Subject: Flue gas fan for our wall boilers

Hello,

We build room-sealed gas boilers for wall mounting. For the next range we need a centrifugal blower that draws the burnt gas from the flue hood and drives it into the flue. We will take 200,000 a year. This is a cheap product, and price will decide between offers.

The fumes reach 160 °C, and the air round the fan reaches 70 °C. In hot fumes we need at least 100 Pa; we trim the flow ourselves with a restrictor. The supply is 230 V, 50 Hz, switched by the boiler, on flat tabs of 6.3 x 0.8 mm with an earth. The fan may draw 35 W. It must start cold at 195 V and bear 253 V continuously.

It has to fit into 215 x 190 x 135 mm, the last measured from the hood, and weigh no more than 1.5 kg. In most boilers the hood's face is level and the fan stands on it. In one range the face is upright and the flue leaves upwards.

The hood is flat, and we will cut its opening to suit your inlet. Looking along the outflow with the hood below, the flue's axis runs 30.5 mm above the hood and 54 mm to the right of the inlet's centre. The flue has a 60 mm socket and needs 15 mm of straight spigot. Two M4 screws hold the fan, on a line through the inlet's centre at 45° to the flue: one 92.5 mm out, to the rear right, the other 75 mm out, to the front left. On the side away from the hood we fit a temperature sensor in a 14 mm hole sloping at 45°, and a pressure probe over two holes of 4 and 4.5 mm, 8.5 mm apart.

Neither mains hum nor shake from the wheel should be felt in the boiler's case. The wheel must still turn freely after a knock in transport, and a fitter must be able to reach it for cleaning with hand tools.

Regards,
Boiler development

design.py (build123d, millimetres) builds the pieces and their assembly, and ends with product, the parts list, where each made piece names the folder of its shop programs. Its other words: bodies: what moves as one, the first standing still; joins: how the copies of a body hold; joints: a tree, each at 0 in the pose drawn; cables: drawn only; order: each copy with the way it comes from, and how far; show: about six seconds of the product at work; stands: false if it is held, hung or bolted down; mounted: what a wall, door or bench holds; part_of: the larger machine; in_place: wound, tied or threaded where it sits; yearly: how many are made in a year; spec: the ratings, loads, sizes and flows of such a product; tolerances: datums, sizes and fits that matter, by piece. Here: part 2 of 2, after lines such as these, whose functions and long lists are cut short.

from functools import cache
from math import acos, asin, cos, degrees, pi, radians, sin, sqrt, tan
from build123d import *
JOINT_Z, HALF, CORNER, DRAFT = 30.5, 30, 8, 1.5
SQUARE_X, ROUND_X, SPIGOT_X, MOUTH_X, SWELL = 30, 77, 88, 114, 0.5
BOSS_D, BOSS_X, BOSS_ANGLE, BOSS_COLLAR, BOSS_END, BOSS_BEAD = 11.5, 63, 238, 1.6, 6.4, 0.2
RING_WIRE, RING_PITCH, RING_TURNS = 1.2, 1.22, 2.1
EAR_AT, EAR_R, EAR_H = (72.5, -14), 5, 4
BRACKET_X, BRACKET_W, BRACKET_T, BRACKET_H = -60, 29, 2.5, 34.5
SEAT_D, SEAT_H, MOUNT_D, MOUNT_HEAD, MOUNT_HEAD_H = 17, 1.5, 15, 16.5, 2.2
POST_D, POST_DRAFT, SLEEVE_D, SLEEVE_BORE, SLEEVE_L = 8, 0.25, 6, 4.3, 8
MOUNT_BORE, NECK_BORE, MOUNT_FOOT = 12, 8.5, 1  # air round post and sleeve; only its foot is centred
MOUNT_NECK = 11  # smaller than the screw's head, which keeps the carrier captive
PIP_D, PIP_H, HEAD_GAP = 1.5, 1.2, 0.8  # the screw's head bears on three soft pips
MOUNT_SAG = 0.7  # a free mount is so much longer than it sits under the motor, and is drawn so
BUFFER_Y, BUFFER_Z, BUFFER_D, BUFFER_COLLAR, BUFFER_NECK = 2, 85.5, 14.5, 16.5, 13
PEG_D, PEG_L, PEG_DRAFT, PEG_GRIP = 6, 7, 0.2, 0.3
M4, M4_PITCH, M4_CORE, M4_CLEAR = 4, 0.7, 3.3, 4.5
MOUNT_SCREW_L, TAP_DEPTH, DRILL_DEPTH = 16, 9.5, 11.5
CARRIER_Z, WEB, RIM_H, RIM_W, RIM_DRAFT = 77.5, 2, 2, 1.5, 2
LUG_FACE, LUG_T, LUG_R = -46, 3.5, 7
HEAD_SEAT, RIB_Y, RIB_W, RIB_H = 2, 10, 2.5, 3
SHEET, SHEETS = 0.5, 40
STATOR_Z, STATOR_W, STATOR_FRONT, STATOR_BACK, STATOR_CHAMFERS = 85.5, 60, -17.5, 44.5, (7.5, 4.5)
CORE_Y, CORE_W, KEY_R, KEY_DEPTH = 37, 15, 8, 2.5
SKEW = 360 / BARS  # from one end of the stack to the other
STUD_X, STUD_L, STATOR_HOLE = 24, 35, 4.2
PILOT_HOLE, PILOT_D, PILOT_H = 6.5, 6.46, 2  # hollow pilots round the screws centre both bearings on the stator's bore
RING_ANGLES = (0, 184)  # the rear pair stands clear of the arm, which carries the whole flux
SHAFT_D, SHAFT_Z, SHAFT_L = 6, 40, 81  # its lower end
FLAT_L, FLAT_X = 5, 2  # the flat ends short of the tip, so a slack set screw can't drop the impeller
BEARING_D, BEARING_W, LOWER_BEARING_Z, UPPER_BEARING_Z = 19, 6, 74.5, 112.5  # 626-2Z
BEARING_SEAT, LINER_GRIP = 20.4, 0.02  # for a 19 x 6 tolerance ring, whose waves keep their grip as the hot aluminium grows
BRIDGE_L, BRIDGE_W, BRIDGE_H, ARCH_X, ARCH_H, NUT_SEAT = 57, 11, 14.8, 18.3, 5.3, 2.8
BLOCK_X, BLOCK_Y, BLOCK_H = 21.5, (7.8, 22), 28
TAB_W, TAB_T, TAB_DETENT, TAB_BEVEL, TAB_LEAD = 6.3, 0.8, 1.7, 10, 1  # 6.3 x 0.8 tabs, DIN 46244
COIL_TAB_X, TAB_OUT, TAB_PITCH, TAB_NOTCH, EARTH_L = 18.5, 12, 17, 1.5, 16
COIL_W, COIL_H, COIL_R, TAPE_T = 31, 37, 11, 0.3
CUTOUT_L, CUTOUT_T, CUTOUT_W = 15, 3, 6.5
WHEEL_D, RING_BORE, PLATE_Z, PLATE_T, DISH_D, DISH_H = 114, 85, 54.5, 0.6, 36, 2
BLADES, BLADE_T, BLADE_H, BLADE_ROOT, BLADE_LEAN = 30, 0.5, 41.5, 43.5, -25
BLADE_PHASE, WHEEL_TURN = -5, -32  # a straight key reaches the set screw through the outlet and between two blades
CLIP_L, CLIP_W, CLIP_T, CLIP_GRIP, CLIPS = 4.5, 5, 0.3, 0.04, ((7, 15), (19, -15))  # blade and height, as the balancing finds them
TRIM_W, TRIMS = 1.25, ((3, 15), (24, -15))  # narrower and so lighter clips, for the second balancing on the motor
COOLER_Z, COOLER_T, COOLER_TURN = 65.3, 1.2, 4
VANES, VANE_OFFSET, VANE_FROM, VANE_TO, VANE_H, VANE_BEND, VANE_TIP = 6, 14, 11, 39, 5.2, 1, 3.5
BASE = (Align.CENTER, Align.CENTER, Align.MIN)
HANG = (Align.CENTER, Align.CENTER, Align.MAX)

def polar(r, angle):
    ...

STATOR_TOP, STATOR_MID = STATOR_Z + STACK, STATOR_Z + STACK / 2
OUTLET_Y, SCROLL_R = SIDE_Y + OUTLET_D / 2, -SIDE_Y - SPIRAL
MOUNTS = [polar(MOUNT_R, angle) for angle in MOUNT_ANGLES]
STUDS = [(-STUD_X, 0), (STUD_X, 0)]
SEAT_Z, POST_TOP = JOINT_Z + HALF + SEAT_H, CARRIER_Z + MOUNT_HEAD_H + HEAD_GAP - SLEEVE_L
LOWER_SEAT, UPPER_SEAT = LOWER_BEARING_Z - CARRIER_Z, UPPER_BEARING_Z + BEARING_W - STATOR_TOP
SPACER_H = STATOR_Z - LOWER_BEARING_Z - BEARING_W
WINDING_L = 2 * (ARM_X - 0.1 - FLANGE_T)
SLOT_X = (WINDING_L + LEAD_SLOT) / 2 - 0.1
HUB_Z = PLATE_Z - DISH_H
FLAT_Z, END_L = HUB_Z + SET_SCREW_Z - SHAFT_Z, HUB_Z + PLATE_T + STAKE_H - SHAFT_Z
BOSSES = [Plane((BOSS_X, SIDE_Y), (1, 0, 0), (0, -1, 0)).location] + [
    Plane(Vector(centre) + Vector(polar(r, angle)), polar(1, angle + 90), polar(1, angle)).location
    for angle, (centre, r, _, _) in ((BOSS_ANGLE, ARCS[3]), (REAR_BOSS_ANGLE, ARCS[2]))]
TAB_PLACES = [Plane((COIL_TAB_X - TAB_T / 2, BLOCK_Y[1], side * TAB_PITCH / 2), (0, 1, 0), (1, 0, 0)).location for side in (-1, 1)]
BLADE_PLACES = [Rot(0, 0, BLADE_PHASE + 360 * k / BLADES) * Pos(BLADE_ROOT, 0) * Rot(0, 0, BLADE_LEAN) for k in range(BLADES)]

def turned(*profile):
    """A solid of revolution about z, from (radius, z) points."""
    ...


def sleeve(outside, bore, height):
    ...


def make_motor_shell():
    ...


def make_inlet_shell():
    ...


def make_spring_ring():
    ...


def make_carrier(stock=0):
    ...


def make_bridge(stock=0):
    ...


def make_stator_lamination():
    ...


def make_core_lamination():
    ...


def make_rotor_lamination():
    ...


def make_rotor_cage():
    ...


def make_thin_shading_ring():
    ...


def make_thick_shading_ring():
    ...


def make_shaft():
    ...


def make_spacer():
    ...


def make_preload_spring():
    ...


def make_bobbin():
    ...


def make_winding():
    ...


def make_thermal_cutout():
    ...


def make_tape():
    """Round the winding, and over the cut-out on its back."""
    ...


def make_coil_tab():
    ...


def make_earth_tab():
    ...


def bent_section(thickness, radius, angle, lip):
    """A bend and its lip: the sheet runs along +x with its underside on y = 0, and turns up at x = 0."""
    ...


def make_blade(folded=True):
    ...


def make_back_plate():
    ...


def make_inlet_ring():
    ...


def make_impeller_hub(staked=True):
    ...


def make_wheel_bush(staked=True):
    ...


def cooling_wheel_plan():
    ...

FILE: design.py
def make_cooling_wheel():
    edge = VANE_BEND + COOLER_T
    with BuildPart() as wheel:
        extrude(cooling_wheel_plan(), COOLER_T)
        vane = extrude(Plane.YZ * bent_section(COOLER_T, VANE_BEND, 90, VANE_H - edge), VANE_TO - VANE_FROM, dir=(1, 0, 0), mode=Mode.PRIVATE)
        with PolarLocations(0, VANES), Locations((VANE_FROM, VANE_OFFSET - edge)):
            add(vane)
    return wheel.part

# ---- Rubber ----

def make_mount():
    neck, r, bore = CARRIER_Z - WEB - SEAT_Z, MOUNT_D / 2, NECK_BORE / 2
    top = neck + WEB + MOUNT_HEAD_H
    with BuildPart() as mount:
        add(turned((MOUNT_BORE / 2, -MOUNT_SAG), (r, -MOUNT_SAG), (r, neck), (MOUNT_NECK / 2, neck), (MOUNT_NECK / 2, neck + WEB),
                   (MOUNT_HEAD / 2, neck + WEB), (MOUNT_HEAD / 2, top), (bore, top), (bore, neck - 0.5), (MOUNT_BORE / 2, neck - 2.5)))
        fillet(mount.edges().group_by(Axis.Z)[-1].sort_by(SortBy.LENGTH)[-1], 0.7)
        with Locations((0, 0, top)), PolarLocations(bore + PIP_D / 2 + 0.05, 3):
            Cone(PIP_D / 2, PIP_D / 2 - 0.2, PIP_H, align=BASE)
    return mount.part


def make_buffer():
    front, back = LUG_FACE - BRACKET_X - BRACKET_T / 2, LUG_FACE - BRACKET_X + BRACKET_T / 2
    r, collar, neck, bore = BUFFER_D / 2, BUFFER_COLLAR / 2, BUFFER_NECK / 2, (PEG_D - PEG_GRIP) / 2
    with BuildPart() as buffer:
        add(turned((bore, 0), (r, 0), (r, front), (neck, front), (neck, back), (collar, back), (collar, back + 3),
                   (bore - PEG_DRAFT, back + 3), (bore - PEG_DRAFT, PEG_L)))
        fillet(buffer.edges().group_by(Axis.Z)[-1].sort_by(SortBy.LENGTH)[-1], 1)
    return buffer.part


# ---- Bought ----

def screw(head_d, head_h, d, length, crown):
    with BuildPart() as body:
        Cylinder(head_d / 2, head_h, align=BASE)
        fillet(body.edges().group_by(Axis.Z)[-1], crown)
        Cylinder(d / 2, length, align=HANG)
    return body.part


def hex_socket(body, top, across, depth):
    with BuildPart() as driven:
        add(body)
        with BuildSketch(Plane.XY.offset(top)):
            RegularPolygon(across / 2, 6, major_radius=False)
        extrude(amount=-depth, mode=Mode.SUBTRACT)
    return driven.part


def make_mount_screw():
    with BuildPart() as body:
        add(screw(11.5, 3, M4, MOUNT_SCREW_L, 1.6))
        fillet(body.faces().filter_by(Plane.XY).sort_by(Axis.Z)[1].outer_wire().edges(), 0.4)
        with BuildSketch(Plane.XY.offset(3)):
            Circle(2.3)
            with PolarLocations(2.5, 6):
                Circle(0.85, mode=Mode.SUBTRACT)
        extrude(amount=-2, mode=Mode.SUBTRACT)
    return body.part


def make_mount_sleeve():
    return sleeve(SLEEVE_D, SLEEVE_BORE, SLEEVE_L)


def make_balance_clip(wide=CLIP_W):
    """A hairpin of strip that is pushed over a blade's inner edge."""
    gap = BLADE_T - CLIP_GRIP
    with BuildPart() as clip:
        with BuildSketch(), Locations((CLIP_L, BLADE_T / 2)):
            SlotCenterToCenter(2 * CLIP_L, gap + 2 * CLIP_T)
            SlotCenterToCenter(2 * CLIP_L, gap, mode=Mode.SUBTRACT)
            Rectangle(2 * CLIP_L, CLIP_L, align=(Align.MAX, Align.CENTER), mode=Mode.INTERSECT)
        extrude(amount=wide / 2, both=True)
    return clip.part


def make_through_screw():
    return hex_socket(screw(7, 4, M4, STUD_L, 0.4), 4, 3, 2.2)


def make_set_screw():
    return hex_socket(Cylinder(M4 / 2, 5, align=HANG), 0, 2, 2)


def make_casing_screw():
    with BuildPart() as body:
        add(screw(6.6, 2.9, 3.5, 13, 1.4))
        with Locations((0, 0, 2.9)):
            for angle in (0, 90):
                Box(3.6, 0.8, 1.6, rotation=(0, 0, angle), align=HANG, mode=Mode.SUBTRACT)
    return body.part


def make_nut():
    with BuildPart() as nut:
        with BuildSketch():
            RegularPolygon(3.5, 6, major_radius=False)
        extrude(amount=3.2)
        add(turned((M4 / 2, 0), (3.5, 0), (4.2, 0.4), (4.2, 2.8), (3.5, 3.2), (M4 / 2, 3.2)), mode=Mode.INTERSECT)
    return nut.part


def make_tolerance_ring():
    return sleeve(BEARING_SEAT + LINER_GRIP, BEARING_D - LINER_GRIP, BEARING_W)  # a split band of waves, squeezed by 0.1, drawn plain


def make_bearing_inner():
    return sleeve(10.2, SHAFT_D, BEARING_W)


def make_bearing_outer():
    return sleeve(BEARING_D, 10.4, BEARING_W)


if __name__ == "__main__":
    stator, core, rotor = make_stator_lamination(), make_core_lamination(), make_rotor_lamination()
    ring, thick, thin, tab, blade = make_spring_ring(), make_thick_shading_ring(), make_thin_shading_ring(), make_coil_tab(), make_blade()
    mount, mount_screw, stud, nut = make_mount(), make_mount_screw(), make_through_screw(), make_nut()
    inner, outer, liner = make_bearing_inner(), make_bearing_outer(), make_tolerance_ring()
    mount_sleeve, clip, trim = make_mount_sleeve(), make_balance_clip(), make_balance_clip(TRIM_W)
    joint, coil, over, wheel = Pos(0, 0, JOINT_Z), Pos(0, CORE_Y, STATOR_MID), Rot(180, 0, 0), Rot(0, 0, WHEEL_TURN)
    layers = [STATOR_Z + k * SHEET for k in range(SHEETS)]
    assembly = Compound(children=[
        joint * make_inlet_shell(),  # Inlet shell-1
        joint * make_motor_shell(),  # Motor shell-1
        *[joint * place * Pos(0, 0, BOSS_COLLAR + RING_WIRE / 2) * ring for place in BOSSES],  # Spring ring
        joint * Pos(*EAR_AT, EAR_H) * make_casing_screw(),  # Casing screw-1
        Pos(0, 0, CARRIER_Z) * make_carrier(),  # Carrier-1
        Pos(0, 0, STATOR_TOP) * make_bridge(),  # Bridge-1
        *[Pos(0, 0, z) * stator for z in layers],  # Stator lamination
        *[Pos(0, CORE_Y, z) * core for z in layers],  # Core lamination
        *[Pos(0, 0, STATOR_Z) * Rot(0, 0, angle) * thick for angle in RING_ANGLES],  # Thick shading ring
        *[Pos(0, 0, STATOR_Z) * Rot(0, 0, angle) * thin for angle in RING_ANGLES],  # Thin shading ring
        coil * make_bobbin(),  # Bobbin-1
        coil * make_winding(),  # Winding-1
        coil * Pos(0, COIL_W / 2) * make_thermal_cutout(),  # Thermal cutout-1
        coil * make_tape(),  # Tape-1
        *[coil * place * tab for place in TAB_PLACES],  # Coil tab
        Pos(STUD_X, 0, STATOR_TOP + NUT_SEAT) * make_earth_tab(),  # Earth tab-1
        *[Pos(*at, CARRIER_Z + HEAD_SEAT) * over * stud for at in STUDS],  # Through screw
        *[Pos(*at, STATOR_TOP + NUT_SEAT + lift) * nut for at, lift in zip(STUDS, (0, TAB_T))],  # Nut
        *[Pos(0, 0, z) * liner for z in (LOWER_BEARING_Z, UPPER_BEARING_Z)],  # Tolerance ring
        *[Pos(0, 0, z) * outer for z in (LOWER_BEARING_Z, UPPER_BEARING_Z)],  # Bearing outer ring
        *[Pos(0, 0, z) * inner for z in (LOWER_BEARING_Z, UPPER_BEARING_Z)],  # Bearing inner ring

        *[Pos(0, 0, z) * Rot(0, 0, SKEW * (k + 0.5) / SHEETS) * rotor for k, z in enumerate(layers)],  # Rotor lamination
        Pos(0, 0, STATOR_Z) * make_rotor_cage(),  # Rotor cage-1

        wheel * Pos(0, 0, SHAFT_Z) * make_shaft(),  # Shaft-1
        Pos(0, 0, STATOR_Z - SPACER_H) * make_spacer(),  # Spacer-1
        Pos(0, 0, STATOR_TOP) * make_preload_spring(),  # Preload spring-1
        Pos(0, 0, COOLER_Z) * Rot(0, 0, COOLER_TURN) * make_cooling_wheel(),  # Cooling wheel-1
        Pos(0, 0, COOLER_Z + COOLER_T) * Rot(0, 0, COOLER_TURN) * over * make_wheel_bush(),  # Wheel bush-1
        wheel * Pos(0, 0, PLATE_Z) * make_back_plate(),  # Back plate-1
        *[wheel * Pos(0, 0, PLATE_Z - BLADE_H / 2) * place * blade for place in BLADE_PLACES],  # Blade
        *[wheel * Pos(0, 0, PLATE_Z - BLADE_H / 2 + z) * BLADE_PLACES[k] * clip for k, z in CLIPS],  # Balance clip
        *[wheel * Pos(0, 0, PLATE_Z - BLADE_H / 2 + z) * BLADE_PLACES[k] * trim for k, z in TRIMS],  # Trim clip
        wheel * Pos(0, 0, PLATE_Z - BLADE_H - PLATE_T) * make_inlet_ring(),  # Inlet ring-1
        wheel * Pos(0, 0, HUB_Z) * make_impeller_hub(),  # Impeller hub-1
        wheel * Pos(FLAT_X + 5, 0, SHAFT_Z + FLAT_Z) * Rot(0, 90, 0) * make_set_screw(),  # Set screw-1
        *[Pos(*at, SEAT_Z) * mount for at in MOUNTS],  # Mount
        *[Pos(*at, POST_TOP) * mount_sleeve for at in MOUNTS],  # Mount sleeve
        *[Pos(*at, POST_TOP + SLEEVE_L) * mount_screw for at in MOUNTS],  # Mount screw
        Pos(LUG_FACE, BUFFER_Y, BUFFER_Z) * Rot(0, -90, 0) * make_buffer(),  # Buffer-1
    ])


def copies(name, count):
    return [f"{name}-{k + 1}" for k in range(count)]


def made(name, material, finish, **more):
    return {name: {"folder": name.lower().replace(" ", "_"), "material": material, "finish": finish, **more}}


def put(names, way, travel):
    return {"put": [names] if isinstance(names, str) else names, "from": way, "travel": travel}


def stacked(names):
    return [{"put": names[:1]}] + [put(name, UP, 5) for name in names[1:]]


def seat_to_pilots(foot, pilot_h, seat):
    """Close sizes of a bearing's seat and of its two pilots, which are placed from it."""
    bore, pilots = [0, BEARING_SEAT / 2, seat], [[x, y, foot + pilot_h / 2] for x, y in STUDS]
    return {"datums": [[STUD_X, BRIDGE_W / 2 - 1, foot], bore, [STUD_X, PILOT_D / 2, foot + pilot_h / 2]],
            "features": [{"at": bore, "size": "H7"}, *[{"at": at, "d": PILOT_D, "size": "h7", "position": 0.03} for at in pilots]]}


def lead(*points):
    """A sleeved wire through (place, direction) points, measured from the middle of the coil."""
    return {"d": 0.8, "finish": "white fabric", "through": [["frame", [x, CORE_Y + y, STATOR_MID + z], way] for (x, y, z), way in points]}


def to_tab(side, x):
    """Round the edge of the bobbin's flange to the notches of a tab, where it is wrapped and soldered."""
    z = side * TAB_PITCH / 2
    return ((x, BLOCK_Y[1], z), REAR), ((COIL_TAB_X - TAB_T / 2, BLOCK_Y[1] + TAB_NOTCH, z), RIGHT)


UP, DOWN, LEFT, RIGHT, FRONT, REAR = [0, 0, 1], [0, 0, -1], [-1, 0, 0], [1, 0, 0], [0, -1, 0], [0, 1, 0]
STATOR, CORE, ROTOR = (copies(f"{name} lamination", SHEETS) for name in ("Stator", "Core", "Rotor"))
BLADE_COPIES, MOUNT_COPIES, RING_COPIES = copies("Blade", BLADES), copies("Mount", 3), copies("Spring ring", 3)
CLIP_COPIES = copies("Balance clip", len(CLIPS))
TRIM_COPIES = copies("Trim clip", len(TRIMS))
A380, GALVANISED = "aluminium A380", "galvanised steel DX51D"
IRON = "electrical steel M400-50A"  # bought with its insulating coat
SPRING_STEEL = "spring steel"
BEARING = "ball bearing 626-2Z/C3, shielded, with grease for 200 C"

product = {
    "name": "Boiler flue gas fan, 230 V, 30 W",
    "yearly": 200000,
    "part_of": "gas boiler",
    "pieces": {
        **made("Inlet shell", A380, "aluminium"),
        **made("Motor shell", A380, "aluminium"),
        **made("Spring ring", SPRING_STEEL, "blackened steel", flexible=True),
        **made("Carrier", A380, "aluminium"),
        **made("Bridge", A380, "aluminium"),
        **made("Stator lamination", IRON, "steel"),
        **made("Core lamination", IRON, "steel"),
        **made("Rotor lamination", IRON, "steel"),
        **made("Rotor cage", A380, "aluminium"),  # the deep bars are sized for this alloy, which conducts a quarter as well as copper
        **made("Thick shading ring", "copper", "copper", set=True),
        **made("Thin shading ring", "copper", "copper", set=True),
        **made("Bobbin", "PPS-GF40", "#7a2f3a plastic"),
        **made("Coil tab", "brass C260", "tin"),
        **made("Earth tab", "brass C260", "tin"),
        **made("Shaft", "stainless steel 420", "stainless steel"),
        **made("Spacer", "free-cutting steel 11SMnPb30", "steel"),
        **made("Preload spring", SPRING_STEEL, "steel"),
        **made("Cooling wheel", "steel DC01", "zinc steel"),
        **made("Wheel bush", "cold-heading steel C10C", "zinc steel", set=True),
        **made("Back plate", GALVANISED, "zinc steel"),
        **made("Blade", GALVANISED, "zinc steel", set=True),
        **made("Inlet ring", GALVANISED, "zinc steel"),
        **made("Impeller hub", "cold-heading steel C10C", "zinc steel", set=True),
        **made("Mount", "silicone", "#2f7de0 rubber"),
        **made("Buffer", "silicone", "#5aa888 rubber"),
        "Winding": {"bought": "enamelled copper wire 0.265 mm, class 180: 2000 turns, 64 ohm, for 230 V 30 W", "material": "copper wire", "finish": "copper", "grams": 100},
        "Thermal cutout": {"bought": "sleeved bimetal thermal cut-out for windings, 250 V 2.5 A, opens at 170 C", "material": "steel", "finish": "white plastic", "grams": 1},
        "Tape": {"bought": "glass cloth tape 30 mm, class 180", "material": "fabric", "finish": "#e6dcdc fabric", "grams": 1},
        "Bearing outer ring": {"bought": BEARING, "material": "bearing steel", "finish": "steel", "grams": 6},
        "Bearing inner ring": {"bought": BEARING, "material": "bearing steel", "finish": "steel", "grams": 2},
        "Tolerance ring": {"bought": "tolerance ring AN 19 x 6", "material": "stainless spring steel", "finish": "stainless steel", "grams": 0.6},
        "Balance clip": {"bought": "balancing clip for blower wheels, 0.12 g", "material": "stainless spring steel", "finish": "stainless steel", "grams": 0.12},
        "Trim clip": {"bought": "balancing clip for blower wheels, 0.03 g", "material": "stainless spring steel", "finish": "stainless steel", "grams": 0.03},
        "Mount sleeve": {"bought": f"steel spacer sleeve {SLEEVE_D} x {SLEEVE_BORE} x {SLEEVE_L}", "material": "steel", "finish": "zinc steel", "grams": 0.9},
        "Through screw": {"bought": f"ISO4762 M4x{STUD_L}", "finish": "blackened steel"},
        "Nut": {"bought": "ISO4032 M4", "finish": "zinc steel"},
        "Set screw": {"bought": "ISO4026 M4x5", "finish": "stainless steel"},
        "Casing screw": {"bought": "TAPPING 3.5x13", "finish": "zinc steel"},
        "Mount screw": {"bought": f"six-lobe wide pan head screw M4 x {MOUNT_SCREW_L}", "material": "steel", "finish": "zinc steel", "grams": 3,
                        "threads": [{"male": True, "d": M4, "pitch": M4_PITCH, "from": [0, 0, 0], "to": [0, 0, -MOUNT_SCREW_L]}]},
    },
    "bodies": {
        "frame": ["Inlet shell-1"],
        "rotor": ["Shaft-1", *ROTOR, "Rotor cage-1", "Spacer-1", "Preload spring-1", *copies("Bearing inner ring", 2), "Cooling wheel-1", "Wheel bush-1",
                  "Back plate-1", *BLADE_COPIES, *CLIP_COPIES, *TRIM_COPIES, "Inlet ring-1", "Impeller hub-1", "Set screw-1"],
    },
    "joins": [
        *[[ring, shell, "clamp"] for ring in RING_COPIES for shell in ("Inlet shell-1", "Motor shell-1")],
        *[[mount, "Carrier-1", "snap"] for mount in MOUNT_COPIES],
        ["Buffer-1", "Carrier-1", "press"],
        *[[lower, upper, "press"] for stack in (STATOR, CORE) for lower, upper in zip(stack, stack[1:])],  # only the locks grip
        *[[core, stator, "press"] for core, stator in zip(CORE, STATOR)],
        *[[f"{size} shading ring-{k}", STATOR[-1], "stake"] for size in ("Thick", "Thin") for k in (1, 2)],
        *[[f"Thick shading ring-{k}", f"Thin shading ring-{k}", "weld"] for k in (1, 2)],  # TIG
        *[["Bobbin-1", tab, "overmould"] for tab in copies("Coil tab", 2)],
        ["Winding-1", "Bobbin-1", "linked"],
        ["Tape-1", "Winding-1", "glue"],
        ["Tape-1", "Thermal cutout-1", "glue"],
        *[[f"Tolerance ring-{k}", other, "press"] for k, cup in ((1, "Carrier-1"), (2, "Bridge-1")) for other in (cup, f"Bearing outer ring-{k}")],
        *[["Rotor cage-1", sheet, "overmould"] for sheet in ROTOR],
        *[["Shaft-1", sheet, "press"] for sheet in ROTOR],
        ["Wheel bush-1", "Shaft-1", "press"],
        ["Wheel bush-1", "Cooling wheel-1", "stake"],
        ["Impeller hub-1", "Back plate-1", "stake"],
        *[[blade, disc, "stake"] for blade in BLADE_COPIES for disc in ("Back plate-1", "Inlet ring-1")],
        *[[clip, BLADE_COPIES[k], "clamp"] for clip, (k, _) in zip(CLIP_COPIES, CLIPS)],
        *[[trim, BLADE_COPIES[k], "clamp"] for trim, (k, _) in zip(TRIM_COPIES, TRIMS)],
        # thread locker for 200 C
        ["Set screw-1", "Impeller hub-1", "glue"],
        *[[screw, nut, "glue"] for screw, nut in zip(copies("Through screw", 2), copies("Nut", 2))],
        *[[screw, "Motor shell-1", "glue"] for screw in copies("Mount screw", 3)],
    ],
    "joints": [{"name": "spin", "type": "hinge", "on": "frame", "moves": "rotor", "at": [0, 0, STATOR_MID], "axis": UP}],
    "cables": [  # upper tab, cut-out, winding, lower tab; the switch and the fuse are the boiler's
        lead(((CUTOUT_L / 2, (COIL_W + CUTOUT_T) / 2, 1.5), RIGHT), *to_tab(1, WINDING_L / 2 - 1)),
        lead(((CUTOUT_L / 2, (COIL_W + CUTOUT_T) / 2, -1.5), RIGHT), ((CUTOUT_L / 2 + 4, COIL_W / 2, -1.5), FRONT)),
        lead(((SLOT_X, COIL_W / 2 - 0.5, -TAB_PITCH / 2), REAR), *to_tab(-1, SLOT_X)),  # the inner end, sleeved from where its slot leaves the layers
    ],
    "order": [
        {"group": "core", "steps": stacked(CORE)},
        {"group": "coil", "steps": [{"put": copies("Coil tab", 2)}, put("Bobbin-1", FRONT, 15),  # moulded round the tabs
                                    {"put": ["Winding-1"], "in_place": "wound"}, put("Thermal cutout-1", REAR, 10),
                                    {"put": ["Tape-1"], "in_place": "wound"}, put("@core", LEFT, 45)]},  # driven in between the crush ribs
        {"group": "stator", "steps": [*stacked(STATOR), put(copies("Thin shading ring", 2), DOWN, 40), put(copies("Thick shading ring", 2), DOWN, 40), put("@coil", UP, 45)]},
        {"group": "rotor", "steps": [*stacked(ROTOR), put("Rotor cage-1", UP, 30),  # cast in place through the stack
                                     put("Shaft-1", DOWN, 45)]},
        {"group": "bridge", "steps": [{"put": ["Bridge-1"]}, put("Tolerance ring-2", DOWN, 15), put(["Bearing inner ring-2", "Bearing outer ring-2"], DOWN, 15)]},
        {"group": "cooler", "steps": [{"put": ["Cooling wheel-1"]}, put("Wheel bush-1", UP, 10)]},
        {"group": "motor", "steps": [{"put": ["Carrier-1"]}, put(MOUNT_COPIES, UP, 25), put("Buffer-1", LEFT, 12),  # a mount's thin column folds through its eye
                                     put("Tolerance ring-1", UP, 15), put(["Bearing inner ring-1", "Bearing outer ring-1"], UP, 15),
                                     put("Spacer-1", UP, 10), put("@rotor", UP, 55),
                                     put("@stator", UP, 50), put("Preload spring-1", UP, 20), put("@bridge", UP, 20), put("Earth tab-1", UP, 15),
                                     put(copies("Through screw", 2), DOWN, 45), put(copies("Nut", 2), UP, 12),
                                     put("@cooler", DOWN, 36)]},  # a pin through the bridge backs the shaft, so the balls carry none of the force
        {"group": "impeller", "steps": [{"put": ["Back plate-1"]}, put("Impeller hub-1", DOWN, 10), put(BLADE_COPIES, DOWN, 10), put("Inlet ring-1", DOWN, 10),
                                        # balanced to G6.3 in two planes
                                        *[put(clip, list(-Plane(BLADE_PLACES[k]).x_dir.rotate(Axis.Z, WHEEL_TURN)), 8) for clip, (k, _) in zip(CLIP_COPIES, CLIPS)]]},
        {"group": "drive", "steps": [{"put": ["Motor shell-1"]}, put("@motor", UP, 60), put(copies("Mount sleeve", 3), UP, 15), put(copies("Mount screw", 3), UP, 20),
                                     put("@impeller", DOWN, 30), put("Set screw-1", [*polar(1, WHEEL_TURN), 0], 135),
                                     # balanced again, run by its own motor, to 0.4 of what G6.3 allows
                                     *[put(trim, list(-Plane(BLADE_PLACES[k]).x_dir.rotate(Axis.Z, WHEEL_TURN)), 8) for trim, (k, _) in zip(TRIM_COPIES, TRIMS)]]},
        {"put": ["Inlet shell-1"]},
        put("@drive", UP, 30),
        *[put(ring, list(Plane(place).z_dir), 10) for ring, place in zip(RING_COPIES, BOSSES)],
        put("Casing screw-1", UP, 20),
    ],
    "show": [{"move": {"spin": 90}, "seconds": 1.5}, {"move": {"spin": 2160}, "seconds": 4.5, "steady": True}],
    "tolerances": {  # bore, hole and slot are punched in one stroke; each seat is cut in one setting with its pilots
        "Stator lamination": {"datums": [[STUD_X, -BRIDGE_W / 2, 0], [STUD_X, 0, SHEET / 2]], "features": [{"at": [STUD_X, 0, SHEET / 2], "size": [0, 0.04]}]},
        "Carrier": seat_to_pilots(STATOR_Z - CARRIER_Z, PILOT_H, LOWER_SEAT + BEARING_W / 2),
        "Bridge": seat_to_pilots(0, -PILOT_H, UPPER_SEAT - BEARING_W / 2),
    },
    "stands": False, "mounted": ["Inlet shell-1"],  # screwed to the flue hood by its feet
    "spec": {"volts": 230, "watts": 30, "grams": 1300,
             "loads": [{"joint": "spin", "newton_metres": 0.02}, {"on": "Bridge-1", "newtons": 150, "way": DOWN, "at": [0, 0, STATOR_TOP + BRIDGE_H]}],
             "flows": [{"of": "air", "bar": 0.0015, "in": [0, 0, 3], "out": [MOUTH_X - 3, OUTLET_Y, JOINT_Z], "bore": 6.5}]},
}
